Hi, I need you to design a six-axis motion platform that goes under a racing simulator seat. We're selling to driving centres and race schools. The first ten have to be with customers this autumn, and after that we expect about 60 a year. Customers bolt their own cockpit on top with M8 screws, and we'll drill it to your pattern. Cockpit and driver come to 220 kg, centred about 300 mm above the mounting face.

Drivers need at least 180 mm of heave, 120 mm each way in surge and sway, and 12 degrees each way in roll, pitch and yaw, one at a time from mid height. It should reach 400 mm/s and 4 m/s² in a straight line. Expect six hours a day, 300 days a year, for five years, indoors. Keep the base within 1350 x 1250 mm and the parked mounting face under 720 mm, so people can step in. It's held down with M12 floor anchors. Our installer's hoist lifts 200 kg, slung under the long edges. Supply is 220 V, 2.7 kW in use. Drives and controls sit in our own cabinet, so the cables must unplug, and earthing has to suit IEC 61800-5-1. If the power drops or someone hits stop, the driver must stay up where they are. A runaway command must never end with metal hitting metal.

We need to build it for about €9,000 without the cabinet. A small jobbing machine shop makes it and one fitter puts it together. There's no money for moulds, casting patterns or dies.

The designer's answer:

**1. What the load asks of the machine**

The moving top adds about 20 kg to the 220 kg payload. I put six legs under it, leaning 26.5° when parked (cosine 0.895).

- At rest, each leg carries 240 × 9.81 / 6 / 0.895 = 438 N.
- At 4 m/s² upward, it carries 240 × 13.81 / 6 / 0.895 = 617 N.
- A sideways throw, with the weight 300 mm up, loads one leg most. I estimate 1.8 kN, still to be tested.

**2. Six telescopic legs instead of stacked tables or cranks**

Stacked slides and tilting frames make each lower stage carry the ones above, which costs height and mass. Six cranks with pushrods would sit low. But a 100 mm crank at 617 N needs 62 N m, so every motor would need a gearbox, and six of those don't suit a €9,000 target. Six equal legs repeat one set of parts 360 times a year.

The feet stand in three pairs at 375 mm radius, 58 mm to each side. The heads pair up at 292 mm radius, 34 mm to each side. The parked leg is 600 mm between joint centres and has 200 mm of stroke. From mid height:

| Move | Stroke used |
|---|---|
| Heave, 200 mm in all | 8 to 192 mm |
| Surge or sway, ±135 mm | 60 to 160 mm |
| Roll, ±14° | 40 to 160 mm |
| Pitch, ±14° | 33 to 164 mm |
| Yaw, ±15° | 73 to 131 mm |

**3. Motor in line, screw lead 10 mm**

Folding the motor beside the leg would lower the platform, but it adds a belt and pulleys. The height limit has room for an in-line motor, so the cheaper drive wins.

Heave at 400 mm/s moves a leg at up to 400 × 0.94 = 376 mm/s. At 3000 rpm a 5 mm lead gives only 250 mm/s, and a 10 mm lead gives 500. A 20 mm lead would halve the force to about 640 N, which leaves only 20 N over 617 N.

The 750 W servo gives 2.39 N m × 2π / 0.01 m × 0.85 = 1,275 N rated, and three times that, 3,825 N, at peak. A 400 W motor of 1.27 N m would peak near 3.8 N m. The sideways case needs 3.4 N m before the rotor's own inertia, which leaves too little margin.

A ball screw runs back under load. Each motor therefore has a 3.2 N m spring-applied brake, against 438 × 0.01 / 2π = 0.7 N m at rest.

**4. Keeping the leg's load out of the motor**

Four 6 mm steel plates form a cage round the motor, from the coupling housing to the tail fork. At the windows they leave 4 × 30 × 6 = 720 mm², so peak force gives 5 MPa. The windows cool the motor and pass its plugs.

The cage leaves 151 mm for a 150 mm motor. The screw holes allow at most 0.75 mm of slip either way, so a hard stop still leaves the motor 0.25 mm. Its length tolerance has to be agreed with the maker to suit. The price is that no longer motor fits, and the shaft must be ordered 23 mm long.

**5. Joints that swing far enough**

The feet swing through 74° and 64°, and the heads through 85° and 97°. Ball rod ends tilt far too little. Each foot is a cross in composite bushes. Each head is an eye on a 12 mm pin, in a fork that swivels in two 32005 taper roller bearings.

The round piston lets the rod spin, which is the leg's sixth freedom. No guide key is needed, and the joints carry the screw's torque. A degree of spin winds the nut by 0.03 mm, which the controller takes out.

At peak force the fork's 25 mm journal sees up to 3,825 × 51 / 1,534 = 127 MPa, and the hardest buffer stop gives four times that, about 510 MPa. So it is 42CrMo4, which yields at 650 MPa or more when quenched and tempered. Fatigue at its 0.5 mm fillet is still to be calculated. Dowels at the seats and the swivel blocks fix the joint centres that the controller works from.

**6. Three lines of defence at the ends of stroke**

- Soft limits stop a leg 8 mm short of its buffers.
- Magnetic switches trip 6 mm short. They are normally closed, so a broken lead reads as a trip at once. On normally open ones it would show only in the start-up test.
- A 24 mm polyurethane buffer waits at each end. I estimate up to 78 J in one leg and 1,500 N/mm of stiffness, which gives √(2 × 78 / 1,500,000) = 10.2 mm and 15.3 kN. The room is used up at 12 mm.

The piston meets the buffer directly, so the screw is spared most of that blow.

**7. A base that stands on the floor**

A 5 mm deck lies on 50 × 25 × 2 tube. Solid 25 mm bars under the seats carry the push to the floor and hold the seat screws. Openings at the corners give spanner room over four M12 anchors, 1010 × 910 mm apart. Under the same openings, each anchor plate has a tapped M12 hole for a jacking screw. The leg circle stands 50 mm off the base's middle.

**8. Cables**

Each leg's four cables form one loom, clipped low on the cage and again on the deck, with a free loop between. The looms end in a junction box with two keyed sockets for the cabinet. The box has an earth lug. A separate M6 stud takes a second 10 mm² conductor for the drives' leakage current.

**9. Making it**

At 60 a year, nothing justifies tooling.

- **Deck, seats, cage and top frame:** laser-cut plate with all holes on one face.
- **Frame:** sawn tube, stitch welded.
- **Housings, caps and blocks:** 6061, milled or turned from stock.
- **Barrel:** 6063 profile on the ISO 15552 size 50 screw pattern, bought by the metre, then honed and anodised.
- **Rod:** C45 in one piece with its piston, ground and chromed.
- **Pins and trunnions:** ground 42CrMo4.
- **Joint bodies:** clevises in S690, tail forks in S355, crosses and rod eyes in C45, swivel forks in 42CrMo4, all milled or turned from stock.
- **Bought:** motors, ball screws, couplings, bearings, bushes, seals and switches.

**10. Putting it together and looking after it**

1. Weld and coat the base. Screw down the seats, then ream and dowel them. Fit the junction box.
2. Build each leg on the bench: rod over the ball nut, bearings and screw into their block, then barrel, housing, cap, motor, tail fork and cage.
3. Stand the legs in their clevises, propped by a jig, and drive in the pivot screws.
4. Fit the swivel blocks, press in the eye pins, then screw and dowel the top frame.
5. Plug in, clip the looms, prove the stop circuit and run with ballast.

With the breather plug out and the rod extended, a grease needle reaches the screw. Threaded trunnion heads take a puller when bushes are changed.

**11. Check against the brief**

- **220 kg:** to be tested with ballast. The worst leg estimate is 1.8 kN against 3,825 N peak, but it is above the 1,275 N rating, so motor heating needs measuring.
- **Travel:** met. Heave 200 mm (180 asked), surge and sway ±135 mm (120), roll and pitch ±14°, yaw ±15° (12).
- **400 mm/s:** met, 376 of 500 mm/s at the leg.
- **4 m/s²:** met in heave on force, 617 of 1,275 N a leg; sideways to be tested.
- **Five years' use:** to be tested. At 150 mm/s average, 9,000 hours is 486 million screw turns. The screw is good for (10.8 / 1.275)³ = 608 million at rated force. Bush wear and the life of the small 7201 screw bearings are unproven.
- **Base:** met, 1200 × 1100 mm of 1350 × 1250 mm.
- **Parked height:** met, 644 of 720 mm.
- **Hoist limit:** met on estimate. A tally of the pieces gives 166 kg. The base lies flat on the floor, and levering up each edge to pass the sling would put fingers at risk. Four M12 × 50 screws, to be packed with the platform but not in the parts list yet, go into the anchor plates' tapped holes and raise the base 30 mm instead, at about 166 × 9.81 / 4 = 407 N each. They let it down again once the sling is out.
- **220 V, 2.7 kW:** to be tested. All six motors at full rating would take over 4.5 kW, so the circuit needs a 25 A breaker. The hardest heave takes 240 × 13.81 × 0.4 / 0.85 = 1,560 W before motor losses. To keep every move inside 2.7 kW, the controller must cap the drives' total, which isn't set up yet.
- **M8 cockpit screws, M12 anchors:** met, with four 14 mm anchor holes and nine M8 threads. Each of the top frame's three corners has one thread 403 mm out from the middle, and two 314 mm out and 85 mm to each side.
- **Unplugging cables:** met, except for the second earth conductor, which is bolted to its stud. Will you accept one nut to undo there, so that pulling plugs can't take both earths away?
- **Earthing:** two conductors provided; to be tested.
- **Holding on power loss:** the brakes have the torque to hold, 3.2 × 2π / 0.01 = 2,010 N a leg against the 1.8 kN estimate; how far the legs sink before they grip is to be tested.
- **No metal contact:** missed in one extreme. If a pair of legs takes the hardest buffer stop in the worst mix of leg lengths, a front cap grazes its swivel block. The rod eye must be longer, by an amount still to be worked out with the roomier buffers named below fully squeezed; this raises the parked face, which has 76 mm in hand. The buffer figures are still to be tested.
- **€9,000:** not costed; shop and supplier prices must be in before release. Direct drive, flat plates and plain bushes at the feet serve it.
- **No tooling:** open until a stock barrel profile with suitable switch slots is found; everything else is met.
- **One fitter:** to be tested, with a hoist for the base and the leg jig.
- **First ten this autumn:** open. Suppliers' delivery times are still to be asked for, and the changes below come first.

Weak spots, all still open:

- Some joint clearances shrink to about 1 mm at extreme leg combinations. They must be recalculated with the buffers fully squeezed.
- One loom may bend to about 35 mm radius there, tighter than the 7.5 × 7.5 = 56 mm its power cable needs. Its free loop must be longer.
- A switch stuck closed shows only in the start-up test. A motor left pushing at 3,825 N on top of a 78 J blow could then squeeze its buffer 13 mm, past its room. That takes two faults between one start and the next, but you said never, so the buffers need room for more than 13 mm.
- The hardest buffer stop at a leg's furthest lean could bend an ear of a foot clevis in S355. With a driver above, that won't do, so the clevis is S690, which yields at nearly twice the stress. Ear and weld have still to be worked out, and the welding needs more care.

These hold up release: the longer rod eye, roomier buffers and longer loom loop, which the model that follows doesn't have yet, the sums for the clearances, the fork's fillet and the clevis's ear and weld, and the stock barrel profile, which has still to be found. Release also waits for the shop and supplier prices, the jacking screws' entry in the parts list, the motor's agreed length tolerance and the controller's power cap. The earth nut stays open until you answer.

design.py (build123d, millimetres) builds the pieces and their assembly, and ends with product, the parts list, where each made piece names the folder of its shop programs. Part 1 of 3:

FILE: design.py
"""Six-axis motion platform for a racing seat: a Stewart platform on six inline servo cylinders."""
import math
from typing import NamedTuple

from build123d import *


# ---- Base: a deck on a welded tube frame
BASE_X, BASE_Y, DECK_T, DECK_R = 1200, 1100, 5, 2
TUBE_W, TUBE_H, TUBE_WALL, TUBE_R = 50, 25, 2, 2.5  # frame and ribs
BASE_H = TUBE_H + DECK_T
RIB_Y, RIB_L = 180, BASE_X - 2 * TUBE_W
OPENING, OPENING_EDGE, OPENING_R = 100, 60, 3  # spanner room over each floor anchor
ANCHOR_SIDE, ANCHOR_T, ANCHOR_EDGE, ANCHOR_HOLE, ANCHOR_CORNER = 130, 10, 95, 14, 5  # for M12 floor anchors
ANCHOR_AT = ANCHOR_EDGE - TUBE_W
JACK_D, JACK_AT = 12, 85  # tapped M12, under the same opening; a screw in it raises the base, to pass the hoist's sling
BAR_SIDE, BAR_L = TUBE_H, 210  # tapped bars that stand on the floor under the seats

# ---- The six legs: feet on the base, heads under the top frame
CENTRE = Vector(-50, 0, 0)
PAIRS = (300, 60, 180)
CORNERS = (0, 120, 240)
FOOT_R, FOOT_S, FOOT_Z = 375, 58, 72
HEAD_R, HEAD_S = 292, 34
LEG_L = 600
STROKE = 200  # from buffer to buffer; a parked leg stands on its low buffer
HEAD_Z = FOOT_Z + math.sqrt(LEG_L**2 - (Vector(HEAD_R, -HEAD_S).rotate(Axis.Z, 60) - Vector(FOOT_R, FOOT_S)).length ** 2)

# ---- Threads: pitch, tap drill, clearance hole, countersink (ISO 10642)
METRIC = {4: (0.7, 3.3, 4.5, 9), 5: (0.8, 4.2, 5.5, 11.2), 6: (1, 5, 6.6, 13.4), 8: (1.25, 6.8, 9, 17.9)}
LEAD_IN, BUSH_LEAD_IN = 0.5, 1  # the larger one clears the radius under a rolled flange
FINE, RELIEF_W, GROOVE_OVER = 1, 2, 0.4  # pitch of the turned threads; their relief groove, and how far it lies outside them
UNDERCUT, UNDERCUT_W = 0.2, 1.1  # lets a mating face seat on a shoulder
SET_D, SET_L = 4, 6  # set screws, ISO 4026
DOWEL_D = 6  # ISO 2338; they fix the joint centres that the controller reckons with

# ---- Lower universal joint, about its centre; it lies just below the cage's skirt
SEAT_IN, SEAT_OUT, SEAT_W, SEAT_T, SEAT_R = -45, 115, 85, 8, 2
SEAT_ROWS, SEAT_SCREW_Y, SEAT_PLAY = (-27, 97), 25, 0.4
SEAT_DOWELS, SEAT_DOWEL_L = (45, 105), 12
EAR_R, TAIL_EAR_R = 12, 10
CROSS_X, CROSS_Y, CROSS_CHAMFER = 22, 46, 2
PIVOT_D, PIVOT_BUSH_D, PIVOT_BUSH_L, PIVOT_FLANGE, BUSH_WALL = 10, 12, 7, 18, 1
END_PLAY, BUSH_PLAY = 0.1, 0.04  # at each flange; in the bore of a pressed-in bush
CLEVIS_GAP = CROSS_X + 2 * (BUSH_WALL + END_PLAY)
CLEVIS_IN, CLEVIS_OUT = -CLEVIS_GAP / 2 - 18, CLEVIS_GAP / 2 + 12
CLEVIS_BOTTOM, CLEVIS_CORNER = BASE_H - FOOT_Z, 3
CLEVIS_FLOOR = CLEVIS_BOTTOM + SEAT_T
NOSE_CHAMFER, NOSE_ANGLE = 6, 30  # the inner ear is bevelled, to pass under the motor at full pitch; the bevel runs out on its flanks
PIVOT_L = 40  # shoulder of the ISO 7379 screw
PIVOT_SEAT = CLEVIS_OUT + END_PLAY - PIVOT_L
# A trunnion is pressed 1.5 d deep into the cross, until its head is END_PLAY off its bush; a set screw in its groove keeps it there.
# A leg's peak force bends it with 110 MPa and presses its seat with 85 MPa; the hardest stop on the buffers gives four times that
TRUNNION_GROUND, TRUNNION_L, TRUNNION_IN, TRUNNION_HEAD_D, TRUNNION_HEAD_T, PULLER_THREAD = 9.99, 24.5, 15.5, 16, 3, 6
TRUNNION_GROOVE_D, TRUNNION_GROOVE_W, TRUNNION_GROOVE_AT = 9, 4.15, 4.5  # from its tip
TRUNNION_SEAT_D = 9.97  # reamed right through, so that both trunnions are in line
TAIL_W, TAIL_EAR_T = CROSS_Y + 2 * (TRUNNION_L - TRUNNION_IN - BUSH_WALL - END_PLAY), 7  # its bushes' flanges lie outside, under the trunnions' heads
TAIL_UNDER, TAIL_TOP, TAIL_OPENING_L, TAIL_OPENING_W, TAIL_OPENING_R = 17, 27, 60, 34, 10
TAIL_ROW, TAIL_SCREW_X = (TAIL_UNDER + TAIL_TOP) / 2, 20

# ---- Motor cage; heights run along the leg from the lower joint
CORE, CORE_R = 81, 2  # square of the tail fork and the coupling housing
PLATE_W, PLATE_T, PLATE_FROM, PLATE_TO = 80, 6, 14, 233
PLATE_TIP_W, PLATE_TAPER_TO = 42, 22  # the skirt tapers, to clear the seat at every mix of leg lengths
WINDOW_W, WINDOW_FROM, WINDOW_TO, WINDOW_R = 50, 46, 150, 5
CAGE_ROWS, CAGE_SCREW_X, CAGE_HOLE, CAGE_THREAD = [191 + 11.5 * k for k in range(4)], 24, 6, 9.5
LOOM_ROW = 35  # two M5 threads, for the loom's clip of a left or a right leg

# ---- Servo motor with its brake: 80 mm flange, spigot 70, four holes on a 90 circle, shaft 19 with a 6 mm key
MOTOR_FACE, MOTOR_SIDE, MOTOR_FLANGE_T, MOTOR_BODY_L, MOTOR_L, MOTOR_CAP_D = 178, 80, 8, 127, 150, 76  # the cage has the flange's full section all along it
MOTOR_SPIGOT_D, MOTOR_SPIGOT_L, MOTOR_PCD, MOTOR_SHAFT_D, MOTOR_SHAFT_L = 70, 3, 90, 19, 23  # the shaft is ordered short, so that the coupling stands close to the flange
MOTOR_BOLTS = MOTOR_PCD / math.sqrt(2)
ROTOR_D, ROTOR_FROM, ROTOR_TO = 42, -62, -16
KEY_W, KEY_L, KEY_DEPTH, KEY_AT = 6, 14, 3.5, 12
POWER_AT, POWER_D, ENCODER_AT, ENCODER_D, SOCKET_OUT = 138, 16, 112, 12, 10
PLUG_ON, PLUG_L, POWER_ELBOW, ENCODER_ELBOW = 8, 18, 20, 8

# ---- Coupling and its housing
HOUSING_L, HOUSING_BORE, PILOT_DEPTH, MOTOR_THREAD = PLATE_TO - MOTOR_FACE, 48, 3.5, 13.5
TIE, TIE_BORE, TIE_SEAT = 46.5, 11, 10  # screw square of ISO 15552, size 50
COUPLING_FROM, COUPLING_D, HUB_L, DISC_T, CLAMP_Y, CLAMP_AT, ACCESS_D = 182, 44, 15, 4.5, 14, 6, 6

# ---- Ball screw 16 x 10 with a cylindrical nut, in two 7201 bearings
SCREW_AT, SCREW_D, LEAD, SCREW_L = 245, 16, 10, 280
JOURNAL_D, JOURNAL_L, JOURNAL_THREAD, DRIVE_D, DRIVE_L, TIP_D, TIP_L = 12, 28, 9, 10, 15, 10, 9
DRIVE_KEY_W, DRIVE_KEY_L, DRIVE_KEY_DEPTH = 3, 10, 1.8
BEARING_D, BEARING_W, BEARING_INNER, BEARING_OUTER = 32, 10, 18.4, 26
LOCK_NUT_D, LOCK_NUT_L = 22, 8
NUT_D, NUT_L, NUT_KEY_W, NUT_KEY_L, NUT_KEY_DEPTH = 28, 45, 5, 16, 3
# One threaded ring clamps the bearings in their block, and its twin the nut in the rod; what they clamp stands proud of its seat
RING_D, RING_L, RING_PROUD, RING_BORE, RING_PINS, RING_PIN_D, RING_PIN_L = 35, 7, 0.5, 23, 28.5, 3, 3.5
RING_AT, RING_THREAD = SCREW_AT - 2 * BEARING_W - RING_L, RING_L + RING_PROUD - RELIEF_W
BLOCK_L, BLOCK_SPIGOT, BLOCK_SEAT_D, BLOCK_SEAT_L = 18, PLATE_TO - RING_AT, 55, 3.5
WELL_D, WELL_CORE, WELL_FLOOR = 54, 37, 3  # the low buffer stands in a well round the bearings
GUIDE_D, GUIDE_BORE, GUIDE_L, GUIDE_VENT_R, VENT_D = 23.6, 10.2, 6, 8.5, 2.5

# ---- Barrel and front cap
BARREL_FROM, BARREL_L = PLATE_TO + BLOCK_L, 255
BARREL_TO = BARREL_FROM + BARREL_L
BARREL, BARREL_R, BARREL_BORE, BARREL_THREAD = 65, 6, 50, 17  # the bore is honed
BARREL_SPIGOT, BARREL_SEAT_D, BARREL_SEAT_L = 3, 53, 17  # the cap's seat runs on as room for the high buffer to swell
FLUTE_PITCH, FLUTE_W, FLUTE_FLOOR, FLUTE_DEPTH = 9, 2.6, 1, 0.8
SLOT_MOUTH, SLOT_LIP, SLOT_W, SLOT_DEPTH = 5, 1.5, 6.4, 5  # T-slots for cylinder switches, on the inner face
# At 500 mm/s under 220 kg a leg carries 15 J when all six move together, 31 to 54 J alone, and up to 78 J as one of a pair that swings a seated load.
# The drive's quick stop takes that in 23 mm at worst, its 2 ms of delay included.
SWITCH_L, SWITCH_REACH, SWITCH_EARLY = 28, 9, 6  # a switch feels the magnet that far off, and is set to trip that far before its buffer, beyond the working stroke
BREATHER_D, BREATHER_L, BREATHER_HEX, BREATHER_HEAD, BREATHER_AT = 6, 6, 10, 3, 15  # on the inner face; with the plug out and the rod run out, a grease gun's needle reaches the screw
SPIGOT_PLAY, BARREL_PLAY = 0.04, 0.1  # the barrel centres on the drawn-in piston before its screws are tightened
CAP_L, CAP_SPIGOT, CAP_SINK, CAP_CHAMFER = 17, 3, 6.5, 2
ROD_BUSH_D, ROD_BUSH_L, WIPER_D, WIPER_L = 39, 15, 45, 5

# ---- Piston and buffers
# Polyurethane, 55 Shore D, about 1500 N/mm: if the drive fails too, a buffer takes 15 J in 4.5 mm at 6.7 kN, 44 J in 7.7 mm at 11.5 kN, and 78 J in 10.2 mm at 15.3 kN.
# It would fill its room only at 12 mm. The piston bears on it, so the screw (23.5 kN static) feels only the rotor's share, 4.3 kN at most.
BUFFER_D, BUFFER_BORE, BUFFER_L = 47, 38, 24
LOW_BUFFER_AT, HIGH_BUFFER_AT = PLATE_TO + WELL_FLOOR, BARREL_TO - CAP_SPIGOT - BUFFER_L
PISTON_AT = LOW_BUFFER_AT + BUFFER_L
PISTON_D, PISTON_L, PISTON_VENT_R = 49, HIGH_BUFFER_AT - STROKE - PISTON_AT, 20
# Two guide bands with the magnet between them. At full stroke the lower band is 47 mm from the middle of the rod's bush, and their play lets the rod cock 1.7 mrad
BAND_D, BAND_BORE, BAND_L, MAGNET_BORE, SPLIT = 49.92, 46.9, 4, 45, 2
PISTON_GROOVE_W, PISTON_PITCH = 4.15, 6
BANDS_AT, MAGNET_AT = [PISTON_L / 2 + s * PISTON_PITCH for s in (-1, 1)], PISTON_L / 2

# ---- Rod, in one piece with its piston, and eye; the rod turns freely in the barrel, which is the leg's sixth freedom
ROD_D, ROD_GROUND, ROD_BORE = 35, 34.92, 24  # the bore is the tip guide's track: it is honed, true to the nut's seat
ROD_LEAD, ROD_LEAD_L = 0.7, 2  # leads the rod through the wiper
EYE_REACH, EYE_COLLAR_D, EYE_BLADE, EYE_T = 39, 33, 36, 16  # the front cap passes over the collar
EYE_SEAT_D, EYE_SEAT_L, EYE_TIGHT, EYE_SHANK_L = 25, 15, 0.03, 14
ROD_PIN_D, ROD_PIN_L, ROD_PIN_AT = 6, 32, 8  # carries the leg's pull and the screw's torque; drilled through rod and eye once they are pressed together
ROD_L = LEG_L - EYE_REACH - PISTON_AT

# ---- Upper joint; lengths run outward from its centre. A leg's peak force bends the fork's journal with 127 MPa
PIN_D, PIN_GROUND, PIN_SEAT_D = 12, 11.99, 11.97  # tight in the fork, so that only the bushes slide
PIN_L, PIN_GROOVE_D, PIN_GROOVE_W = 41, 11.5, 1.1  # grooves to DIN 471
EYE_BUSH_D, EYE_BUSH_L, EYE_FLANGE = 14, 7, 20
FORK_GAP, FORK_W = EYE_T + 2 * (BUSH_WALL + END_PLAY), 34
FORK_THROAT, FORK_ROOT, FORK_SHOULDER, FORK_FLANGE_D, FORK_FILLET = 31, 47, 51, 46, 0.5
TAPER_BORE, TAPER_D, TAPER_T, TAPER_CUP_W, TAPER_RIB = 25, 47, 15, 11.5, 35  # 32005
SPACER_D, SPACER_BORE, SPACER_L = 31, 25.1, 10  # ground to suit its pair of bearings, so that the nut is tightened home
CUP_IN = FORK_SHOULDER + TAPER_T
CUP_OUT = CUP_IN + SPACER_L
FORK_NUT_AT, FORK_NUT_D, FORK_NUT_L = CUP_OUT + TAPER_T, 38, 10.5
FORK_THREAD_D, FORK_PITCH, FORK_END, FORK_RELIEF_W = TAPER_BORE, 1.5, 104, 2.65
SWIVEL_FROM, SWIVEL_L, SWIVEL_W, SWIVEL_H, SWIVEL_SLANT, SWIVEL_CHAMFER = 50, 55, 136, 54, 25, 1.5
CLIP_GROOVE_D, CLIP_GROOVE_W, CLIP_T = 49.5, 1.85, 1.75  # DIN 472, behind each bearing
CLIP_W, CLIP_LUG, CLIP_HOLE, CLIP_GAP = 4.4, 6.4, 2.5, 7.3
SWIVEL_ROWS, SWIVEL_SCREW_Y, SWIVEL_THREAD = (10, 45), 61, 14
SWIVEL_DOWEL_L, SWIVEL_DOWEL_IN, SWIVEL_DOWEL_HOLE = 16, 10, 12
DUST_CAP_D, DUST_CAP_T, DUST_CAP_L = 50, 1.5, 5

# ---- Top frame
TOP_Z, TOP_T = HEAD_Z + SWIVEL_H / 2, 8
TOP_R, TOP_S, TOP_CORNER = 415, 92, 4
TOP_OPEN_R, TOP_OPEN_S, TOP_OPEN_CORNER = 285, 34, 8
CUT_SIDE, CUT_MIDDLE, CUT_PITCH, CUT_CORNER = 92, 229, 120, 4
COCKPIT_HOLES = ((403, 0), (314, -85), (314, 85))  # M8, at each corner

# ---- Junction box, behind the front left leg
BOX_AT = Vector(30, 0, BASE_H)
BOX_X, BOX_Y, BOX_H, BOX_T, BOX_BEND = 96, 140, 73, 1.5, 1.5
LID_LIP, LID_SCREW_DOWN, LID_SCREW_Y, LID_PILOT, LID_HOLE = 16, 10, 57, 2.7, 4
LID_PLAY = 0.5  # room for the bends' scatter and the powder coat
PORT_Z, PORT_Y, PORT_D, PORT_RIM, PORT_BARB = 27, 35, 32, 38, 33.4
SOCKET_Z, SOCKET_Y, SOCKET_BACK, CLINCH_HOLE = 31, 30, 12, 4.2
TERMINAL_W, TERMINAL_L, TERMINAL_H, TERMINAL_FOOT, TERMINAL_SCREW_Y = 30, 90, 40, 7.5, 53
EARTH_AT, WASHER_T = (-28, 57), 0.6
STUD_AT, STUD_WASHER_T = (25, -95), 1.6  # an M6 screw stands up through the deck beside the box, for the second protective conductor


class Shell(NamedTuple):
    """A round panel socket on a square flange."""
    coupling_d: float
    coupling_l: float
    flange: float
    flange_t: float
    screws: float
    screw_hole: float
    back_d: float
    cut_out: float


POWER_SHELL = Shell(44.5, 17.5, 50.8, 3.2, 39.7, 3.7, 41.3, 42)  # MIL-DTL-5015, shell 28, insert 28-15
SIGNAL_SHELL = Shell(34.9, 11.7, 39.7, 2.4, 31.75, 3.2, 33.3, 33.8)  # MIL-DTL-26482, shell 22, insert 22-55

# ---- Looms and their clips
CABLE_CLIP_D, CABLE_CLIP_BORE, CABLE_CLIP_W, CABLE_CLIP_T, CABLE_CLIP_REACH = 10.6, 6, 12, 1.6, 11.5  # for the switches' leads, on each cage's inner plate
LOOM_CLIP_BORE, LOOM_CLIP_W, LOOM_CLIP_T, LOOM_CLIP_BEND, LOOM_CLIP_REACH, LOOM_CLIP_END, LOOM_CLIP_TOP = 13, 12, 0.8, 1.5, 14, 20, 1.8  # its rubber squeezes the 13.5 mm loom
LINING_T, LINING_LIP, LINING_W, LINING_RUN, LINING_ARC = 1.5, 0.8, 14.4, 6.2, 290
LOOM_UP = LOOM_CLIP_T + LINING_T + LOOM_CLIP_BORE / 2
# Cores of one leg's loom: diameter, place across and above the loom's middle
LOOM = {"power": (7.5, 3, 0), "encoder": (6, -3.75, 0), "low switch": (3, -1.4, -4.3), "high switch": (3, -1.4, 4.3)}
LOOM_TIER, LOOM_SPREAD = 7.5, 1.2  # in a cable entry two looms lie one above the other, with their cores parted

LOW = (Align.CENTER, Align.CENTER, Align.MIN)
HIGH = (Align.CENTER, Align.CENTER, Align.MAX)
UP = Vector(0, 0, 1)
QUARTERS = [Rot(0, 0, 90 * k) for k in range(4)]
SQUARE = ((1, 1), (-1, 1), (-1, -1), (1, -1))


# ---------------------------------------------------------------- shared features
def turned(*profile):
    """A round body about z, from its half section: (diameter, z) corners."""
    with BuildPart() as part:
        with BuildSketch(Plane.XZ):
            Polygon(*[(d / 2, z) for d, z in profile], align=None)
        revolve(axis=Axis.Z)
    return part.part


def ring(outer, bore, length):
    with BuildPart() as part:
        with BuildSketch():
            Circle(outer / 2)
            Circle(bore / 2, mode=Mode.SUBTRACT)
        extrude(amount=length)
    return part.part


def rounded(corners, radius):
    with BuildSketch() as shape:
        Polygon(*corners, align=None)
        fillet(shape.vertices(), radius)
    return shape.sketch


def drill_point(d):
    return d / 2 / math.tan(math.radians(59))


def drill_depth(size, thread):
    """How deep a blind hole is drilled for a thread of that length."""
    return round(thread + 1.5 * METRIC[size][0] + 0.2, 1)


def tapped(size, thread):
    """A blind tapped hole, down from z = 0."""
    core, deep = METRIC[size][1], drill_depth(size, thread)
    return turned((0, 0), (size, 0), (size, -thread), (core, -thread), (core, -deep), (0, -deep - drill_point(core)))


def countersunk(size, through):
    """A clearance hole for an ISO 10642 screw, down from z = 0."""
    clear, head = METRIC[size][2:]
    return turned((0, 0), (head, 0), (clear, (clear - head) / 2), (clear, -through), (0, -through))


def seat_bore(d, length, lead_in=LEAD_IN):
    """A reamed through hole with a lead-in at both ends, centred on z = 0."""
    mouth, end = d + 2 * lead_in, length / 2
    return turned((0, -end), (mouth, -end), (d, lead_in - end), (d, end - lead_in), (mouth, end), (0, end))


def ring_seat(d, length):
    """Half section of a bore, from its mouth at z = 0: thread and relief for a locking ring, then the seat of what that clamps."""
    relief, start = RING_D + GROOVE_OVER, RING_L + RING_PROUD
    return [(0, 0), (RING_D, 0), (RING_D, RING_THREAD), (relief, RING_THREAD), (relief, start), (d + 2 * LEAD_IN, start), (d, start + LEAD_IN), (d, RING_L + length)]


def ear(root, thickness, radius=EAR_R):
    """A lug with a round end about the y axis, from its root at z = root."""
    with BuildPart() as part:
        with BuildSketch(Plane.XZ):
            Circle(radius)
            with Locations((0, root / 2)):
                Rectangle(2 * radius, abs(root))
        extrude(amount=thickness / 2, both=True)
    return part.part


def side_places(heights, out=CORE / 2, across=CAGE_SCREW_X):
    """Screw places on the four sides of the cage; their z points outward."""
    return [q * Location((out, s * across, z), (0, 90, 0)) for q in QUARTERS for z in heights for s in (-1, 1)]


def facing_y(y):
    """Two places at -y and +y, whose z points away from the middle."""
    return [Location((0, s * y, 0), (-90 * s, 0, 0)) for s in (-1, 1)]


def radial(angle, z, out=0):
    """A place at that height, whose z points away from the axis and whose y runs along it."""
    return Rot(0, 0, angle) * Plane((out, 0, z), (0, 1, 0), (1, 0, 0)).location


def square(side, z=0):
    return [(x * side / 2, y * side / 2, z) for x, y in SQUARE]


def polar(r, angle):
    return r * math.cos(math.radians(angle)), r * math.sin(math.radians(angle))


def thrice(points, angles=CORNERS):
    """(outward, across) points, repeated round the platform."""
    return [tuple(Vector(r, s).rotate(Axis.Z, a))[:2] for a in angles for r, s in points]


# ---------------------------------------------------------------- base
OPENINGS = [(x * (BASE_X / 2 - OPENING_EDGE - OPENING / 2), y * (BASE_Y / 2 - OPENING_EDGE - OPENING / 2)) for x, y in SQUARE]
SEAT_SCREWS = [(x, s * SEAT_SCREW_Y) for x in SEAT_ROWS for s in (-1, 1)]
BAR_HOLES = sorted(s * FOOT_S + t * SEAT_SCREW_Y for s in (-1, 1) for t in (-1, 1))
DECK_HOLES = [(x + CENTRE.X, y) for x, y in thrice([(FOOT_R + row, s) for row in SEAT_ROWS for s in BAR_HOLES], PAIRS)]
DECK_DOWELS = [(x + CENTRE.X, y) for x, y in thrice([(FOOT_R + at, s * FOOT_S) for at in SEAT_DOWELS for s in (-1, 1)], PAIRS)]
BOX_SCREWS = [(0, -TERMINAL_SCREW_Y), (0, TERMINAL_SCREW_Y), EARTH_AT]
# Both looms of a pair leave toward the same side of their cages, and each ends its free loop in a clip on the deck: x, y and the way it runs there
LOOM_HANDS = (1, 1, -1, -1, -1, -1)
LOOM_ENDS = [(190, -25, 160), (130, -62, 135), (130, 62, -135), (190, 25, -160), (0, 235, -65), (40, 245, -70)]
DECK_CLIPS = [Plane((x, y, BASE_H), polar(1, angle + 90 * hand), UP) for (x, y, angle), hand in zip(LOOM_ENDS, LOOM_HANDS)]
DECK_THREADS = [(BOX_AT.X + x, BOX_AT.Y + y) for x, y in BOX_SCREWS] + [tuple(clip.from_local_coords((LOOM_CLIP_REACH, 0)))[:2] for clip in DECK_CLIPS]


def make_deck():
    with BuildPart() as deck:
        with BuildSketch():
            RectangleRounded(BASE_X, BASE_Y, DECK_R)
            with Locations(*OPENINGS):
                RectangleRounded(OPENING, OPENING, OPENING_R, mode=Mode.SUBTRACT)
        extrude(amount=DECK_T)
        with Locations(*DECK_HOLES):
            Hole(METRIC[8][2] / 2)
        with Locations(*DECK_DOWELS):
            Hole(DOWEL_D / 2)
        with Locations(*DECK_THREADS):
            Hole(5 / 2)
        with Locations(STUD_AT):
            Hole(6 / 2)
    return deck.part


def frame_tube(length, mitred):
    """Along x; the long side of the mitres is toward -y."""
    with BuildPart() as tube:
        with BuildSketch(Plane.YZ):
            RectangleRounded(TUBE_W, TUBE_H, TUBE_R)
            RectangleRounded(TUBE_W - 2 * TUBE_WALL, TUBE_H - 2 * TUBE_WALL, TUBE_R - TUBE_WALL, mode=Mode.SUBTRACT)
        extrude(amount=length / 2, both=True)
        if mitred:
            for s in (-1, 1):
                split(bisect_by=Plane((s * (length - TUBE_W) / 2, 0, 0), z_dir=(s, 1, 0)), keep=Keep.BOTTOM)
    return tube.part


def make_long_tube():
    return frame_tube(BASE_X, True)


def make_short_tube():
    return frame_tube(BASE_Y, True)


def make_rib():
    return frame_tube(RIB_L, False)


def make_seat_bar():
    with BuildPart() as bar:
        Box(BAR_SIDE, BAR_L, BAR_SIDE)
        with Locations(*[(0, y) for y in BAR_HOLES]):
            Hole(8 / 2)
    return bar.part


# The origin is the inside corner of the frame; that corner is clipped for the weld
ANCHOR_OUTLINE = [(ANCHOR_CORNER, 0), (ANCHOR_SIDE, 0), (ANCHOR_SIDE, ANCHOR_SIDE), (0, ANCHOR_SIDE), (0, ANCHOR_CORNER)]


def make_anchor_plate():
    with BuildPart() as plate:
        with BuildSketch():
            Polygon(*ANCHOR_OUTLINE, align=None)
        extrude(amount=ANCHOR_T)
        with Locations((ANCHOR_AT, ANCHOR_AT)):
            Hole(ANCHOR_HOLE / 2)
        with Locations((JACK_AT, JACK_AT)):
            Hole(JACK_D / 2)
    return plate.part


# ---------------------------------------------------------------- lower joint
CLEVIS_L, CLEVIS_MIDDLE = CLEVIS_OUT - CLEVIS_IN, (CLEVIS_OUT + CLEVIS_IN) / 2
POCKET_L, POCKET_W = CLEVIS_L + SEAT_PLAY, 2 * EAR_R + SEAT_PLAY


def clevis_nose():
    """A wedge round the clevis, rounded about the pivot; its chamfer bevels the inner ear."""
    radius = EAR_R + NOSE_CHAMFER
    tip, base = radius / math.sin(math.radians(NOSE_ANGLE)), CLEVIS_BOTTOM - radius
    half = (tip - base) * math.tan(math.radians(NOSE_ANGLE))
    with BuildPart() as nose:
        with BuildSketch(Plane.YZ.offset(CLEVIS_IN)) as wedge:
            Polygon((0, tip), (-half, base), (half, base), align=None)
            fillet(wedge.vertices().sort_by(Axis.Y)[-1], radius)
        extrude(amount=2 * CLEVIS_L)
        chamfer(nose.edges().group_by(Axis.X)[0], 2 * NOSE_CHAMFER)
    return nose.part


def make_seat_plate():
    with BuildPart() as plate:
        with BuildSketch():
            with Locations(((SEAT_IN + SEAT_OUT) / 2, 0)):
                RectangleRounded(SEAT_OUT - SEAT_IN, SEAT_W, SEAT_R)
            with Locations((CLEVIS_MIDDLE, 0)):  # locates and clocks the clevis
                RectangleRounded(POCKET_L, POCKET_W, CLEVIS_CORNER, mode=Mode.SUBTRACT)
        extrude(amount=SEAT_T)
        with Locations(*[(x, 0) for x in SEAT_DOWELS]):
            Hole(DOWEL_D / 2)
        with Locations(*[(x, y, SEAT_T) for x, y in SEAT_SCREWS]):
            add(countersunk(8, SEAT_T), mode=Mode.SUBTRACT)
    return plate.part


def make_seat_clevis():
    with BuildPart() as clevis:
        with Locations(Location((CLEVIS_MIDDLE, 0, 0), (0, 0, 90))):
            add(ear(CLEVIS_BOTTOM, CLEVIS_L))
        with BuildSketch(Plane.XY.offset(CLEVIS_BOTTOM)):
            with Locations((CLEVIS_MIDDLE, 0)):
                RectangleRounded(CLEVIS_L, 2 * EAR_R, CLEVIS_CORNER)
        extrude(amount=EAR_R - CLEVIS_BOTTOM, mode=Mode.INTERSECT)
        add(clevis_nose(), mode=Mode.INTERSECT)
        with Locations((0, 0, CLEVIS_FLOOR)):
            Box(CLEVIS_GAP, 4 * EAR_R, -2 * CLEVIS_FLOOR, align=LOW, mode=Mode.SUBTRACT)
        mouth = PIVOT_D + 2 * LEAD_IN
        with Locations(Rot(0, 90, 0)):  # the pivot's shoulder lies in both ears, and its thread in the inner one
            add(turned((0, CLEVIS_IN), (8, CLEVIS_IN), (8, PIVOT_SEAT), (PIVOT_D, PIVOT_SEAT), (PIVOT_D, CLEVIS_OUT - LEAD_IN), (mouth, CLEVIS_OUT), (0, CLEVIS_OUT)), mode=Mode.SUBTRACT)
    return clevis.part


TRUNNION_LOCKS = [Location((0, s * (CROSS_Y / 2 - TRUNNION_IN + TRUNNION_GROOVE_AT), 0), (0, 90, 0)) for s in (-1, 1)]


def make_cross():
    with BuildPart() as cross:
        Box(CROSS_X, CROSS_Y, CROSS_X)
        chamfer(cross.edges().filter_by(Axis.X), CROSS_CHAMFER)
        with Locations(Rot(0, 90, 0)):
            add(seat_bore(PIVOT_BUSH_D, CROSS_X, BUSH_LEAD_IN), mode=Mode.SUBTRACT)
        with Locations(Rot(90, 0, 0)):
            add(seat_bore(TRUNNION_SEAT_D, CROSS_Y), mode=Mode.SUBTRACT)
        with Locations(*TRUNNION_LOCKS):
            Cylinder(SET_D / 2, CROSS_X / 2, align=LOW, mode=Mode.SUBTRACT)
    return cross.part


TRUNNION_TOP = TRUNNION_L + TRUNNION_HEAD_T


def make_trunnion():
    """Its tip is z = 0."""
    with BuildPart() as pin:
        neck, relief = TRUNNION_GROUND - 2 * UNDERCUT, TRUNNION_L - UNDERCUT_W
        add(turned((0, 0), (TRUNNION_GROUND - 2 * LEAD_IN, 0), (TRUNNION_GROUND, LEAD_IN), (TRUNNION_GROUND, relief), (neck, relief), (neck, TRUNNION_L),
                   (TRUNNION_HEAD_D, TRUNNION_L), (TRUNNION_HEAD_D, TRUNNION_TOP - LEAD_IN), (TRUNNION_HEAD_D - 2 * LEAD_IN, TRUNNION_TOP), (0, TRUNNION_TOP)))
        with Locations((0, 0, TRUNNION_GROOVE_AT - TRUNNION_GROOVE_W / 2)):
            add(ring(TRUNNION_HEAD_D, TRUNNION_GROOVE_D, TRUNNION_GROOVE_W), mode=Mode.SUBTRACT)
        with Locations((0, 0, TRUNNION_TOP)):  # for a puller, when the bushes are changed
            add(tapped(5, PULLER_THREAD), mode=Mode.SUBTRACT)
    return pin.part


def make_tail_fork():
    with BuildPart() as fork:
        with BuildSketch(Plane.XY.offset(TAIL_UNDER)):
            RectangleRounded(CORE, CORE, CORE_R)
            RectangleRounded(TAIL_OPENING_L, TAIL_OPENING_W, TAIL_OPENING_R, mode=Mode.SUBTRACT)  # the clevis's ears swing in here
        extrude(amount=TAIL_TOP - TAIL_UNDER)
        with Locations(*[(0, s * (TAIL_W - TAIL_EAR_T) / 2, 0) for s in (-1, 1)]):
            add(ear(TAIL_UNDER, TAIL_EAR_T, TAIL_EAR_R))
        with Locations(Rot(90, 0, 0)):
            add(seat_bore(PIVOT_BUSH_D, TAIL_W, BUSH_LEAD_IN), mode=Mode.SUBTRACT)
        with Locations(*side_places([TAIL_ROW], across=TAIL_SCREW_X)):
            add(tapped(5, CAGE_THREAD), mode=Mode.SUBTRACT)
    return fork.part


# ---------------------------------------------------------------- cylinder
PLATE_HALF = [(PLATE_TIP_W / 2, PLATE_FROM), (PLATE_W / 2, PLATE_TAPER_TO), (PLATE_W / 2, PLATE_TO)]
PLATE_OUTLINE = PLATE_HALF + [(-x, y) for x, y in PLATE_HALF[::-1]]
PLATE_HOLES = [(s * CAGE_SCREW_X, y) for y in CAGE_ROWS for s in (-1, 1)]
PLATE_TAIL_HOLES = [(s * TAIL_SCREW_X, TAIL_ROW) for s in (-1, 1)]
PLATE_THREADS = [(s * CAGE_SCREW_X, LOOM_ROW) for s in (-1, 1)]
PLATE_R = 1


def make_cage_plate():
    with BuildPart() as plate:
        with BuildSketch() as outline:
            Polygon(*PLATE_OUTLINE, align=None)
            fillet(outline.vertices(), PLATE_R)
            with Locations((0, (WINDOW_FROM + WINDOW_TO) / 2)):  # cools the motor and passes its plugs
                RectangleRounded(WINDOW_W, WINDOW_TO - WINDOW_FROM, WINDOW_R, mode=Mode.SUBTRACT)
        extrude(amount=PLATE_T)
        with Locations(*PLATE_HOLES):
            Hole(CAGE_HOLE / 2)
        with Locations(*PLATE_TAIL_HOLES):
            Hole(METRIC[5][2] / 2)
        with Locations(*PLATE_THREADS):
            Hole(5 / 2)
    return plate.part


ACCESS_Z = COUPLING_FROM + CLAMP_AT - MOTOR_FACE
HOUSING_ROWS = [row - MOTOR_FACE for row in CAGE_ROWS]


def make_coupling_housing():
    with BuildPart() as housing:
        with BuildSketch():
            RectangleRounded(CORE, CORE, CORE_R)
        extrude(amount=HOUSING_L)
        add(turned((0, 0), (MOTOR_SPIGOT_D + 2 * LEAD_IN, 0), (MOTOR_SPIGOT_D, LEAD_IN), (MOTOR_SPIGOT_D, PILOT_DEPTH), (HOUSING_BORE, PILOT_DEPTH),
                   (HOUSING_BORE, HOUSING_L - LEAD_IN), (HOUSING_BORE + 2 * LEAD_IN, HOUSING_L), (0, HOUSING_L)), mode=Mode.SUBTRACT)
        with Locations(*square(TIE)):
            Hole(METRIC[6][2] / 2)
            Cylinder(TIE_BORE / 2, TIE_SEAT, align=LOW, mode=Mode.SUBTRACT)
        with Locations(*[Location(p, (180, 0, 0)) for p in square(MOTOR_BOLTS)]):
            add(tapped(6, MOTOR_THREAD), mode=Mode.SUBTRACT)
        with Locations(*side_places(HOUSING_ROWS)):
            add(tapped(5, CAGE_THREAD), mode=Mode.SUBTRACT)
        with Locations(Location((CORE / 2, CLAMP_Y, ACCESS_Z), (0, 90, 0))):  # for the key that clamps the coupling
            Cylinder(ACCESS_D / 2, CORE / 2, align=HIGH, mode=Mode.SUBTRACT)
    return housing.part


BEARING_TOP, WELL_TOP = SCREW_AT - PLATE_TO, BLOCK_L - BLOCK_SEAT_L
BLOCK_SPIGOT_D, BARREL_SPIGOT_D, CAP_SPIGOT_D = HOUSING_BORE - SPIGOT_PLAY, BLOCK_SEAT_D - BARREL_PLAY, BARREL_SEAT_D - SPIGOT_PLAY


def make_bearing_block():
    """The bearings go in from below, against a lip."""
    with BuildPart() as block:
        with BuildSketch():
            RectangleRounded(BARREL, BARREL, BARREL_R)
        extrude(amount=BLOCK_L)
        Cylinder(BLOCK_SPIGOT_D / 2, BLOCK_SPIGOT, align=HIGH)
        chamfer(block.edges().group_by(Axis.Z)[0], LEAD_IN)
        with Locations((0, 0, -UNDERCUT_W)):
            add(ring(BLOCK_SPIGOT_D + 1, BLOCK_SPIGOT_D - 2 * UNDERCUT, UNDERCUT_W), mode=Mode.SUBTRACT)
        with Locations((0, 0, -BLOCK_SPIGOT)):
            add(turned(*ring_seat(BEARING_D, 2 * BEARING_W), (0, RING_L + 2 * BEARING_W)), mode=Mode.SUBTRACT)
        Hole(BEARING_OUTER / 2)
        add(turned((0, WELL_TOP), (BLOCK_SEAT_D, WELL_TOP), (BLOCK_SEAT_D, BLOCK_L - LEAD_IN), (BLOCK_SEAT_D + 2 * LEAD_IN, BLOCK_L), (0, BLOCK_L)), mode=Mode.SUBTRACT)
        with Locations((0, 0, WELL_FLOOR)):
            add(ring(WELL_D, WELL_CORE, BLOCK_L), mode=Mode.SUBTRACT)
        with Locations(*square(TIE)):
            Hole(METRIC[6][2] / 2)
    return block.part


RING_PIN_HOLES = [(s * RING_PINS / 2, 0) for s in (-1, 1)]


def make_locking_ring():
    """Its spanner side is z = 0."""
    with BuildPart() as nut:
        Cylinder(RING_D / 2, RING_L, align=LOW)
        chamfer(nut.edges().filter_by(GeomType.CIRCLE), FINE)
        Hole(RING_BORE / 2)
        with Locations(*RING_PIN_HOLES):
            add(turned((0, 0), (RING_PIN_D, 0), (RING_PIN_D, RING_PIN_L), (0, RING_PIN_L + drill_point(RING_PIN_D))), mode=Mode.SUBTRACT)
    return nut.part


def barrel_face(slotted):
    """The corners (out, across) of one face of the extrusion: five flutes, or three and two T-slots."""
    out, points = BARREL / 2, []
    for k in range(-2, 3):
        if slotted and abs(k) == 1:
            half = [(0, SLOT_MOUTH), (SLOT_LIP, SLOT_MOUTH), (SLOT_LIP, SLOT_W), (SLOT_DEPTH, SLOT_W)]
        else:
            half = [(0, FLUTE_W), (FLUTE_DEPTH, FLUTE_FLOOR)]
        points += [(out - d, k * FLUTE_PITCH - w / 2) for d, w in half] + [(out - d, k * FLUTE_PITCH + w / 2) for d, w in half[::-1]]
    return points + [(out, out)]


BARREL_OUTLINE = [tuple(Vector(p).rotate(Axis.Z, a))[:2] for a in (0, 90, 180, 270) for p in barrel_face(a == 180)]
BREATHER_PLACE = Location((-BARREL / 2, 0, BREATHER_AT), (0, -90, 0))


def barrel_section(bore=BARREL_BORE):
    with BuildSketch() as section:
        Polygon(*BARREL_OUTLINE, align=None)
        fillet([v for v in section.vertices() if abs(v.X * v.Y) > BARREL**2 / 4 - 1], BARREL_R)
        Circle(bore / 2, mode=Mode.SUBTRACT)
        with GridLocations(TIE, TIE, 2, 2):  # screw ports, at the core size of M6
            Circle(METRIC[6][1] / 2, mode=Mode.SUBTRACT)
    return section.sketch


def make_barrel():
    with BuildPart() as barrel:
        extrude(barrel_section(), amount=BARREL_L)
        add(turned((BARREL_BORE, 0), (BARREL_BORE, BUSH_LEAD_IN - BARREL_SPIGOT), (BARREL_BORE + 2 * BUSH_LEAD_IN, -BARREL_SPIGOT),  # leads the piston's bands in
                   (BARREL_SPIGOT_D - 2 * LEAD_IN, -BARREL_SPIGOT), (BARREL_SPIGOT_D, LEAD_IN - BARREL_SPIGOT), (BARREL_SPIGOT_D, 0)))
        with Locations((0, 0, BARREL_L)):
            add(turned((0, 0), (BARREL_SEAT_D + 2 * LEAD_IN, 0), (BARREL_SEAT_D, -LEAD_IN), (BARREL_SEAT_D, -BARREL_SEAT_L), (0, -BARREL_SEAT_L)), mode=Mode.SUBTRACT)
        with Locations(Rot(180, 0, 0), Pos(0, 0, BARREL_L)):
            with Locations(*square(TIE)):
                Cylinder(6 / 2, BARREL_THREAD, align=HIGH, mode=Mode.SUBTRACT)
        with Locations(BREATHER_PLACE):
            Cylinder(BREATHER_D / 2, BARREL / 2, mode=Mode.SUBTRACT)
    return barrel.part


def make_front_cap():
    with BuildPart() as cap:
        with BuildSketch():
            RectangleRounded(BARREL, BARREL, BARREL_R)
        extrude(amount=CAP_L)
        Cylinder(CAP_SPIGOT_D / 2, CAP_SPIGOT, align=HIGH)
        chamfer(cap.edges().group_by(Axis.Z)[0], LEAD_IN)
        chamfer(cap.edges().group_by(Axis.Z)[-1], CAP_CHAMFER)
        floor = CAP_L - WIPER_L
        add(turned((0, -CAP_SPIGOT), (ROD_BUSH_D + 2 * LEAD_IN, -CAP_SPIGOT), (ROD_BUSH_D, LEAD_IN - CAP_SPIGOT), (ROD_BUSH_D, floor), (WIPER_D, floor),
                   (WIPER_D, CAP_L - LEAD_IN), (WIPER_D + 2 * LEAD_IN, CAP_L), (0, CAP_L)), mode=Mode.SUBTRACT)
        with Locations(*square(TIE, CAP_L)):
            CounterBoreHole(METRIC[6][2] / 2, TIE_BORE / 2, CAP_SINK)
    return cap.part


def make_buffer():
    return ring(BUFFER_D, BUFFER_BORE, BUFFER_L)


# ---------------------------------------------------------------- rod
GUIDE_VENTS = [polar(GUIDE_VENT_R, a) for a in CORNERS]


def make_tip_guide():
    with BuildPart() as guide:
        Cylinder(GUIDE_D / 2, GUIDE_L - END_PLAY, align=LOW)
        chamfer(guide.edges().filter_by(GeomType.CIRCLE), LEAD_IN)
        Hole(GUIDE_BORE / 2)
        with Locations(*GUIDE_VENTS):  # air passes as the rod moves
            Hole(VENT_D / 2)
    return guide.part


PISTON_GROOVES = [(d, z - PISTON_GROOVE_W / 2) for d, z in ((BAND_BORE, BANDS_AT[0]), (MAGNET_BORE, MAGNET_AT), (BAND_BORE, BANDS_AT[1]))]
PISTON_VENTS = [polar(PISTON_VENT_R, 45 + 90 * k) for k in range(4)]
NUT_TO, NUT_KEY_AT = RING_L + NUT_L, RING_L + NUT_L / 2


def make_rod():
    with BuildPart() as rod:
        neck, seat = ROD_GROUND - 2 * UNDERCUT, ROD_L - EYE_SEAT_L
        add(turned((0, 0), (PISTON_D - 2 * LEAD_IN, 0), (PISTON_D, LEAD_IN), (PISTON_D, PISTON_L), (neck, PISTON_L),
                   (neck, PISTON_L + RELIEF_W), (ROD_GROUND, PISTON_L + RELIEF_W), (ROD_GROUND, ROD_L - ROD_LEAD_L), (ROD_GROUND - 2 * ROD_LEAD, ROD_L), (0, ROD_L)))
        for floor, z in PISTON_GROOVES:
            with Locations((0, 0, z)):
                add(ring(BARREL_BORE, floor, PISTON_GROOVE_W), mode=Mode.SUBTRACT)
        add(turned(*ring_seat(NUT_D, NUT_L), (ROD_BORE, NUT_TO), (ROD_BORE, seat), (EYE_SEAT_D, seat),
                   (EYE_SEAT_D, ROD_L - LEAD_IN), (EYE_SEAT_D + 2 * LEAD_IN, ROD_L), (0, ROD_L)), mode=Mode.SUBTRACT)
        with Locations(*PISTON_VENTS):  # air passes as the rod moves
            Hole(VENT_D / 2)
        with Locations(radial(0, NUT_KEY_AT)):  # a set screw keys the nut; it never reaches the rod's bush
            Cylinder(SET_D / 2, ROD_D / 2, align=LOW, mode=Mode.SUBTRACT)
        with Locations(radial(0, ROD_L - ROD_PIN_AT)):
            Hole(ROD_PIN_D / 2)
    return rod.part


EYE_SHANK_D = EYE_SEAT_D + EYE_TIGHT


def make_rod_eye():
    with BuildPart() as eye:
        end, neck, relief = -EYE_REACH - EYE_SHANK_L, EYE_SHANK_D - 2 * UNDERCUT, -EYE_REACH - UNDERCUT_W
        add(turned((0, end), (EYE_SHANK_D - 2 * LEAD_IN, end), (EYE_SHANK_D, end + LEAD_IN), (EYE_SHANK_D, relief), (neck, relief), (neck, -EYE_REACH),
                   (EYE_COLLAR_D, -EYE_REACH), (EYE_COLLAR_D, -EYE_BLADE), (0, -EYE_BLADE)))
        add(ear(-EYE_BLADE, EYE_T))
        with Locations(Rot(90, 0, 0)):
            add(seat_bore(EYE_BUSH_D, EYE_T, BUSH_LEAD_IN), mode=Mode.SUBTRACT)
        with Locations(radial(0, -EYE_REACH - ROD_PIN_AT)):
            Hole(ROD_PIN_D / 2)
    return eye.part


# ---------------------------------------------------------------- upper joint and top frame
PIN_GROOVES = [-FORK_W / 2 - END_PLAY - PIN_GROOVE_W, FORK_W / 2 + END_PLAY]


def make_eye_pin():
    with BuildPart() as pin:
        Cylinder(PIN_GROUND / 2, PIN_L)
        chamfer(pin.edges().filter_by(GeomType.CIRCLE), LEAD_IN)
        with Locations(*[(0, 0, z) for z in PIN_GROOVES]):
            add(ring(PIN_D + 1, PIN_GROOVE_D, PIN_GROOVE_W), mode=Mode.SUBTRACT)
    return pin.part


FORK_JOURNAL_END = FORK_NUT_AT - FORK_RELIEF_W
FORK_NECK_D = FORK_THREAD_D - 2.3


def make_swivel_fork():
    with BuildPart() as fork:
        add(ear(FORK_ROOT, FORK_W))
        with Locations((0, 0, FORK_THROAT)):
            Box(4 * EAR_R, FORK_GAP, 2 * FORK_THROAT, align=HIGH, mode=Mode.SUBTRACT)
        add(turned((0, FORK_ROOT), (FORK_FLANGE_D, FORK_ROOT), (FORK_FLANGE_D, FORK_SHOULDER), (TAPER_BORE, FORK_SHOULDER), (TAPER_BORE, FORK_JOURNAL_END), (FORK_NECK_D, FORK_JOURNAL_END),
                   (FORK_NECK_D, FORK_NUT_AT), (FORK_THREAD_D, FORK_NUT_AT), (FORK_THREAD_D, FORK_END - 1), (FORK_THREAD_D - 2, FORK_END), (0, FORK_END)))
        fillet([e for e in fork.edges().filter_by(GeomType.CIRCLE) if abs(e.radius - TAPER_BORE / 2) < 1e-3 and abs(e.arc_center.Z - FORK_SHOULDER) < 1e-3], FORK_FILLET)
        with Locations(Rot(90, 0, 0)):
            add(seat_bore(PIN_SEAT_D, FORK_W), mode=Mode.SUBTRACT)
    return fork.part


def make_bearing_spacer():
    return ring(SPACER_D, SPACER_BORE, SPACER_L)

CLIP_GROOVES = [CUP_IN + CLIP_T - CLIP_GROOVE_W - SWIVEL_FROM, CUP_OUT - CLIP_T - SWIVEL_FROM]
SWIVEL_SCREWS = [(s * SWIVEL_SCREW_Y, z) for s in (-1, 1) for z in SWIVEL_ROWS]  # across, along
# Each flank slants in to a round about its bore, which the cylinder's cap swings past
SWIVEL_R = SWIVEL_H / 2
SWIVEL_SOLE = HEAD_S + SWIVEL_R * math.tan(math.radians(90 - SWIVEL_SLANT) / 2)
SWIVEL_KNEE = (SWIVEL_W / 2 - SWIVEL_SOLE) / math.tan(math.radians(SWIVEL_SLANT)) - SWIVEL_R
SWIVEL_HALF = [(SWIVEL_R, SWIVEL_W / 2), (SWIVEL_KNEE, SWIVEL_W / 2), (-SWIVEL_R, SWIVEL_SOLE)]
SWIVEL_OUTLINE = SWIVEL_HALF + [(x, -y) for x, y in SWIVEL_HALF[::-1]]


def make_swivel_block():
    """The bores run along z, outward; the top frame lies on +x."""
    with BuildPart() as block:
        with BuildSketch() as face:
            Polygon(*SWIVEL_OUTLINE, align=None)
            fillet(face.vertices().group_by(Axis.X)[0], SWIVEL_R)
        extrude(amount=SWIVEL_L)
        chamfer(block.edges().group_by(Axis.Z)[0], SWIVEL_CHAMFER)
        with Locations((0, -HEAD_S), (0, HEAD_S)):  # bored right through, so that both bearings of a fork are in line
            with Locations((0, 0, SWIVEL_L / 2)):
                add(seat_bore(TAPER_D, SWIVEL_L), mode=Mode.SUBTRACT)
            with Locations(*[(0, 0, z) for z in CLIP_GROOVES]):
                Cylinder(CLIP_GROOVE_D / 2, CLIP_GROOVE_W, align=LOW, mode=Mode.SUBTRACT)
        with Locations(*[Location((SWIVEL_H / 2, y, z), (0, 90, 0)) for y, z in SWIVEL_SCREWS]):
            add(tapped(8, SWIVEL_THREAD), mode=Mode.SUBTRACT)
        with Locations(*[Location((SWIVEL_H / 2, 0, z), (0, 90, 0)) for z in SWIVEL_ROWS]):
            add(turned((0, 0), (DOWEL_D, 0), (DOWEL_D, -SWIVEL_DOWEL_HOLE), (0, -SWIVEL_DOWEL_HOLE - drill_point(DOWEL_D))), mode=Mode.SUBTRACT)
    return block.part


TOP_OUTLINE = thrice([(TOP_R, -TOP_S), (TOP_R, TOP_S)])
TOP_OPENING = thrice([(TOP_OPEN_R, -TOP_OPEN_S), (TOP_OPEN_R, TOP_OPEN_S)])
TOP_SINKS = thrice([(HEAD_R + SWIVEL_FROM + z, y) for y, z in SWIVEL_SCREWS])
TOP_DOWELS = thrice([(HEAD_R + SWIVEL_FROM + z, 0) for z in SWIVEL_ROWS])
TOP_THREADS = thrice(COCKPIT_HOLES)


def cut_out(k, rim):
    """The k-th of the four triangles in a rim; they point in and out by turns."""
    at, reach = (k - 1.5) * CUT_PITCH, (-1) ** k * CUT_SIDE * math.sqrt(3) / 4
    corners = [(CUT_MIDDLE + reach, at - CUT_SIDE / 2), (CUT_MIDDLE + reach, at + CUT_SIDE / 2), (CUT_MIDDLE - reach, at)]
    return thrice(corners[::(-1) ** k], [rim])


CUT_OUTS = [cut_out(k, rim) for rim in PAIRS for k in range(4)]


def make_top_frame():
    with BuildPart() as frame:
        extrude(rounded(TOP_OUTLINE, TOP_CORNER), amount=TOP_T)
        extrude(rounded(TOP_OPENING, TOP_OPEN_CORNER), amount=TOP_T, mode=Mode.SUBTRACT)
        for corners in CUT_OUTS:
            extrude(rounded(corners, CUT_CORNER), amount=TOP_T, mode=Mode.SUBTRACT)
        with Locations(*[(x, y, TOP_T) for x, y in TOP_SINKS]):
            add(countersunk(8, TOP_T), mode=Mode.SUBTRACT)
        with Locations(*TOP_DOWELS):
            Hole(DOWEL_D / 2)
        with Locations(*TOP_THREADS):
            Hole(8 / 2)
    return frame.part


# ---------------------------------------------------------------- junction box
BOX_OUTER = BOX_BEND + BOX_T
BOX_SIDE_H = BOX_H - BOX_BEND  # the sides stay under the lid's bends
LID_W = BOX_X + 2 * BOX_T + LID_PLAY
LID_SCREW_Z = BOX_H + BOX_T - LID_SCREW_DOWN
# Places on the walls, z outward and y up: cable entries of the three pairs of legs, and the cabinet's two sockets
ENTRIES = [Plane((BOX_X / 2, -PORT_Y, PORT_Z), (0, 1, 0), (1, 0, 0)).location, Plane((BOX_X / 2, PORT_Y, PORT_Z), (0, 1, 0), (1, 0, 0)).location,
           Plane((0, BOX_Y / 2, PORT_Z), (-1, 0, 0), (0, 1, 0)).location]
SOCKETS = [(shell, Plane((-BOX_X / 2, s * SOCKET_Y, SOCKET_Z), (0, -1, 0), (-1, 0, 0)).location) for shell, s in ((POWER_SHELL, -1), (SIGNAL_SHELL, 1))]
SOCKET_SCREWS = [(shell, place * Pos(corner)) for shell, place in SOCKETS for corner in square(shell.screws)]
LID_SCREWS = [Location((x * LID_W / 2, y * LID_SCREW_Y, LID_SCREW_Z), (0, 90 * x, 0)) for x, y in SQUARE]


def channel(width, height, length):
    """A U of sheet, open upward, along y."""
    with BuildPart() as u:
        with BuildSketch(Plane.XZ):
            with Locations((0, height)):
                RectangleRounded(width, 2 * height, BOX_OUTER)
                RectangleRounded(width - 2 * BOX_T, 2 * (height - BOX_T), BOX_BEND, mode=Mode.SUBTRACT)
            Rectangle(width, height, align=(Align.CENTER, Align.MIN), mode=Mode.INTERSECT)
        extrude(amount=length / 2, both=True)
    return u.part


def make_junction_box():
    with BuildPart() as box:
        add(channel(BOX_X, BOX_SIDE_H, BOX_Y - 2 * BOX_OUTER))
        add(channel(BOX_Y, BOX_H, BOX_X - 2 * BOX_OUTER), rotation=(0, 0, 90))
        with Locations(*ENTRIES):
            Cylinder(PORT_D / 2, 4 * BOX_T, mode=Mode.SUBTRACT)
        for shell, place in SOCKETS:
            with Locations(place):
                Cylinder(shell.cut_out / 2, 4 * BOX_T, mode=Mode.SUBTRACT)
                with Locations(*square(shell.screws)):
                    Cylinder(CLINCH_HOLE / 2, 4 * BOX_T, mode=Mode.SUBTRACT)
        with Locations(*LID_SCREWS):
            Cylinder(LID_PILOT / 2, 6 * BOX_T, mode=Mode.SUBTRACT)
        with Locations(*BOX_SCREWS):
            Hole(METRIC[5][2] / 2)
    return box.part


def make_box_lid():
    """Lies on its back, as it is bent."""
    with BuildPart() as lid:
        add(channel(LID_W, LID_LIP, BOX_Y))
        with Locations(*[Location((0, s * LID_SCREW_Y, LID_SCREW_DOWN), (0, 90, 0)) for s in (-1, 1)]):
            Hole(LID_HOLE / 2)
    return lid.part


# ---------------------------------------------------------------- bought parts
def socket_screw(profile, key, depth):
    """A screw from its half section, with a hexagon socket in its top."""
    with BuildPart() as screw:
        add(turned(*profile))
        with BuildSketch(Plane.XY.offset(max(z for d, z in profile))):
            RegularPolygon(key / 2, 6, major_radius=False)
        extrude(amount=-depth, mode=Mode.SUBTRACT)
    return screw.part


def shank(size, length):
    tip = 0.6 * METRIC[size][0] if size > 6 else 0.1 * size
    return [(0, -length), (size - 2 * tip, -length), (size, tip - length)]


def make_cap_screw(length):  # ISO 4762 M6
    return socket_screw([*shank(6, length), (6, 0), (10, 0), (10, 5.4), (9, 6), (0, 6)], 5, 3.3)


def make_button_screw(size, length):  # ISO 7380
    head = [(1.9, 0), (1.9, 0.08), (1.52, 0.34), (0.88, 0.55), (0, 0.55)]
    return socket_screw([*shank(size, length), (size, 0), *[(d * size, z * size) for d, z in head]], {3: 2, 5: 3}[size], 0.38 * size)


def make_set_screw():  # ISO 4026
    return socket_screw([*shank(SET_D, SET_L), (SET_D, 0), (0, 0)], 2, 2.3)


def make_clinch_nut():  # M3
    return turned((3, -0.9), (CLINCH_HOLE, -0.9), (CLINCH_HOLE, 0), (6.3, 0), (6.3, 1.5), (3, 1.5))


def make_sunk_screw(size, length):  # ISO 10642
    head = METRIC[size][3]
    return socket_screw([*shank(size, length), (size, (size - head) / 2), (head, 0), (0, 0)], {5: 3, 8: 5}[size], 0.38 * size)


def make_shoulder_screw(length):  # ISO 7379, 10 mm shoulder (h8), M8
    d = PIVOT_D - 0.02
    return socket_screw([*shank(8, 13), (8, -2.8), (6.25, -2.8), (6.25, 0), (d - 0.6, 0), (d, 0.3), (d, length), (16, length), (16, length + 6.4), (14.8, length + 7), (0, length + 7)], 5, 4.2)


def make_tapping_screw():  # 3.5 x 9.5
    return socket_screw([(0, -9.5), (0.7, -9.5), (3.5, -6.7), (3.5, 0), (6.6, 0), (6.6, 1.7), (4.5, 2.9), (0, 2.9)], 2.5, 1.6)


def make_breather():
    """Its head seats on the barrel's face, at z = 0, and keeps its tip out of the bore."""
    with BuildPart() as plug:
        with BuildSketch():
            RegularPolygon(BREATHER_HEX / 2, 6, major_radius=False)
        extrude(amount=BREATHER_HEAD)
        add(turned(*shank(BREATHER_D, BREATHER_L), (BREATHER_D, 0), (0, 0)))
    return plug.part


def make_dowel(length):  # ISO 2338
    return turned((0, 0), (DOWEL_D - 1.2, 0), (DOWEL_D, 0.6), (DOWEL_D, length - 0.6), (DOWEL_D - 1.2, length), (0, length))


def make_spring_pin():  # ISO 8752; its slot lies in the line of the load
    with BuildPart() as pin:
        Cylinder(ROD_PIN_D / 2, ROD_PIN_L)
        chamfer(pin.edges().filter_by(GeomType.CIRCLE), 0.6)
        Hole(ROD_PIN_D / 2 - 1.2)
        Box(0.7, ROD_PIN_D, ROD_PIN_L, align=(Align.CENTER, Align.MAX, Align.CENTER), mode=Mode.SUBTRACT)
    return pin.part


def make_stud_washer():  # ISO 7089 M6
    return ring(12, 6.4, STUD_WASHER_T)


def make_stud_nut():  # ISO 7040 M6
    with BuildPart() as nut:
        with BuildSketch():
            RegularPolygon(10 / 2, 6, major_radius=False)
        extrude(amount=7)
        add(turned((6, 0), (10, 0), (11.6, 0.6), (11.6, 4.6), (10, 5.2), (9.4, 5.2), (8, 7), (6, 7)), mode=Mode.INTERSECT)
    return nut.part


def make_cable_clip():
    """A P-clip with its lining, closed; its screw is on z, and the leads run along x."""
    with BuildPart() as clip:
        with BuildSketch(Plane.YZ):
            with Locations((CABLE_CLIP_REACH, 0)):
                Rectangle(CABLE_CLIP_REACH + CABLE_CLIP_W / 2, CABLE_CLIP_T, align=(Align.MAX, Align.MIN))
            with Locations((CABLE_CLIP_REACH, CABLE_CLIP_D / 2)):
                Circle(CABLE_CLIP_D / 2)
                Circle(CABLE_CLIP_BORE / 2, mode=Mode.SUBTRACT)
        extrude(amount=CABLE_CLIP_W / 2, both=True)
        Hole(5.3 / 2)
    return clip.part
